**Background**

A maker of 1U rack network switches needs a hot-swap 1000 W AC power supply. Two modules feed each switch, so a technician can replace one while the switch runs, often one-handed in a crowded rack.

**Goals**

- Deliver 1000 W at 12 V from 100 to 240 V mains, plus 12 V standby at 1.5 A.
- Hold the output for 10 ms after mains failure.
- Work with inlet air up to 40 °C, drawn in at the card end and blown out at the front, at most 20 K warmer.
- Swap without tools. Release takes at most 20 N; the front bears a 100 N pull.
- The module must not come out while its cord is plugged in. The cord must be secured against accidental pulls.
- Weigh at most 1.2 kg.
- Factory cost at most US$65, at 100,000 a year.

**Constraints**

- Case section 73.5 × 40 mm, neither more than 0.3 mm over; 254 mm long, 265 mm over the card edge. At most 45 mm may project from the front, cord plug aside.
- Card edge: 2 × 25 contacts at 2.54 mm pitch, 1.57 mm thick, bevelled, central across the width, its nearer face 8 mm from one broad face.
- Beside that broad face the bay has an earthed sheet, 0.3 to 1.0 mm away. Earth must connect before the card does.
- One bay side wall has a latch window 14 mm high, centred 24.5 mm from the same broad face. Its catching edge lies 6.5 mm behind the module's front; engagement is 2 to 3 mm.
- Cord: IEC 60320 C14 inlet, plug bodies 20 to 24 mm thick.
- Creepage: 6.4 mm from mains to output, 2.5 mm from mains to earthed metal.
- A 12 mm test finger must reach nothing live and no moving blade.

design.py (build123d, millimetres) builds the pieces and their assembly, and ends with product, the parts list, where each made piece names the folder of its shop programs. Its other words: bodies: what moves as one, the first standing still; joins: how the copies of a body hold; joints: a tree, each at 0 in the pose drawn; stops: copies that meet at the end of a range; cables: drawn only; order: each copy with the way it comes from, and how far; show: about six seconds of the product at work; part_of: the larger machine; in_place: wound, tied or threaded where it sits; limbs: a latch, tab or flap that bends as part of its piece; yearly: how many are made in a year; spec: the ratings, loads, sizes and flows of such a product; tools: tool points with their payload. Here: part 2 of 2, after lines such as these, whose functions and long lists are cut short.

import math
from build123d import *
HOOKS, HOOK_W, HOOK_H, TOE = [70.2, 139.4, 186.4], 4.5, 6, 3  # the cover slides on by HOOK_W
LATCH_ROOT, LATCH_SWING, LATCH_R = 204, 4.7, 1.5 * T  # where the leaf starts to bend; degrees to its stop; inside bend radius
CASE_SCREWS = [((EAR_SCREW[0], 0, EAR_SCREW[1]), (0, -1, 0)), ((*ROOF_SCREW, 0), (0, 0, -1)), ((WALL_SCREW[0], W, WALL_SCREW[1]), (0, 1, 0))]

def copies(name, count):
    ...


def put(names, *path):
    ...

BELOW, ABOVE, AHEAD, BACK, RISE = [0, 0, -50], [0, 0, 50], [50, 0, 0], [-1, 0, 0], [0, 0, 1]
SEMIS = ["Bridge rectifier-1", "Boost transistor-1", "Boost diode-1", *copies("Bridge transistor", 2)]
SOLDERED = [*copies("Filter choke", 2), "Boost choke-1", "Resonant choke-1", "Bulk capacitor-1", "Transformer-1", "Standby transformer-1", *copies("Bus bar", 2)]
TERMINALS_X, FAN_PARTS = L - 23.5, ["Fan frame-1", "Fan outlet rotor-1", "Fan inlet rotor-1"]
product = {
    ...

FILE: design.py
    "order": [
        {"put": ["Base-1"]}, put("Earth stud-1", BELOW),
        put(copies("Standoff", 4), ABOVE), put("Fan plate-1", BELOW), put("Grounding spring-1", BELOW), put(["Latch-1", "Latch grip-1"], [0, 6, 0], BELOW),
        put("Front panel-1", [0, 1.2, 0], BELOW), put("Inlet-1", AHEAD), put("Light holder-1", AHEAD),
        put("Toothed washer-1", BELOW), put("Earth lug-1", BELOW), put("Earth nut-1", BELOW),
        put("Wall liner-1", [0, 5, 0], BELOW), put("Liner-1", BELOW), put(copies("Board bumper", 2), BELOW),
        {"group": "sink", "steps": [{"put": ["Heat sink-1"]}, put("Thermal pad-1", [0, -20, 0]), put(SEMIS, [0, -20, 0]), put(copies("Clamp screw", 5), [0, -20, 0]),
                                    put("Sink liner-1", [0, 20, 0]), put(copies("Roof bumper", 2), BELOW)]},
        {"group": "card", "steps": [{"put": ["Control card-1"]}, put("Card header-1", [0, 20, 0])]},
        {"group": "board", "steps": [{"put": ["Main board-1"]}, put("@sink", BELOW), put(copies("Sink screw", 2), ABOVE), put("@card", BELOW), put(SOLDERED, BELOW)]},
        put("@board", BELOW), put(copies("Board screw", 4), BELOW), put("Status light-1", [-8, 0, 0], BELOW),
        put(FAN_PARTS, BELOW), put(copies("Fan screw", 2), AHEAD), put("Handle-1", AHEAD), put(copies("Handle screw", 2), AHEAD),
        {"group": "lid", "steps": [{"put": ["Cover-1"]}, put("Roof plate-1", ABOVE), put("Cover liner-1", ABOVE)]},
        put("@lid", [-HOOK_W, 0, 0], BELOW), *[put(f"Case screw-{n + 1}", [20 * v for v in way]) for n, (_, way) in enumerate(CASE_SCREWS)],
        {"put": ["Cord strap-1"], "in_place": "wound"},
    ],
    "show": [
        {"move": {"latch": LATCH_SWING}, "seconds": 1}, {"move": {"latch": 0}, "seconds": 0.5}, {"light": True, "seconds": 0.5},
        {"move": {"inlet fan": 2160, "outlet fan": -1800}, "seconds": 4, "steady": True},
    ],
    "spec": {
        "grams": 1000, "volts": 230, "watts": 1000,  # it takes 100 to 240 V
        "mates": [["Base-1", "CRPS"], ["Inlet-1", "C14"], ["Fan frame-1", "fan 40"], ["Front panel-1", "fan 40 seat"]],
        "swap": {"pull": [1, 0, 0], "grip": "Handle-1", "release": "latch", "tools": False},
        "air": {"in": [-1, 0, 0], "watts": 100, "rise": 15},  # the loss on 100 V mains
        "amps": {"Bus bar-1": 42, "Bus bar-2": 42},  # half of the 83 A; the board's planes beside them carry the rest
        "loads": [{"on": "Handle-1", "newtons": 100, "way": [1, 0, 0]}],
    },
}
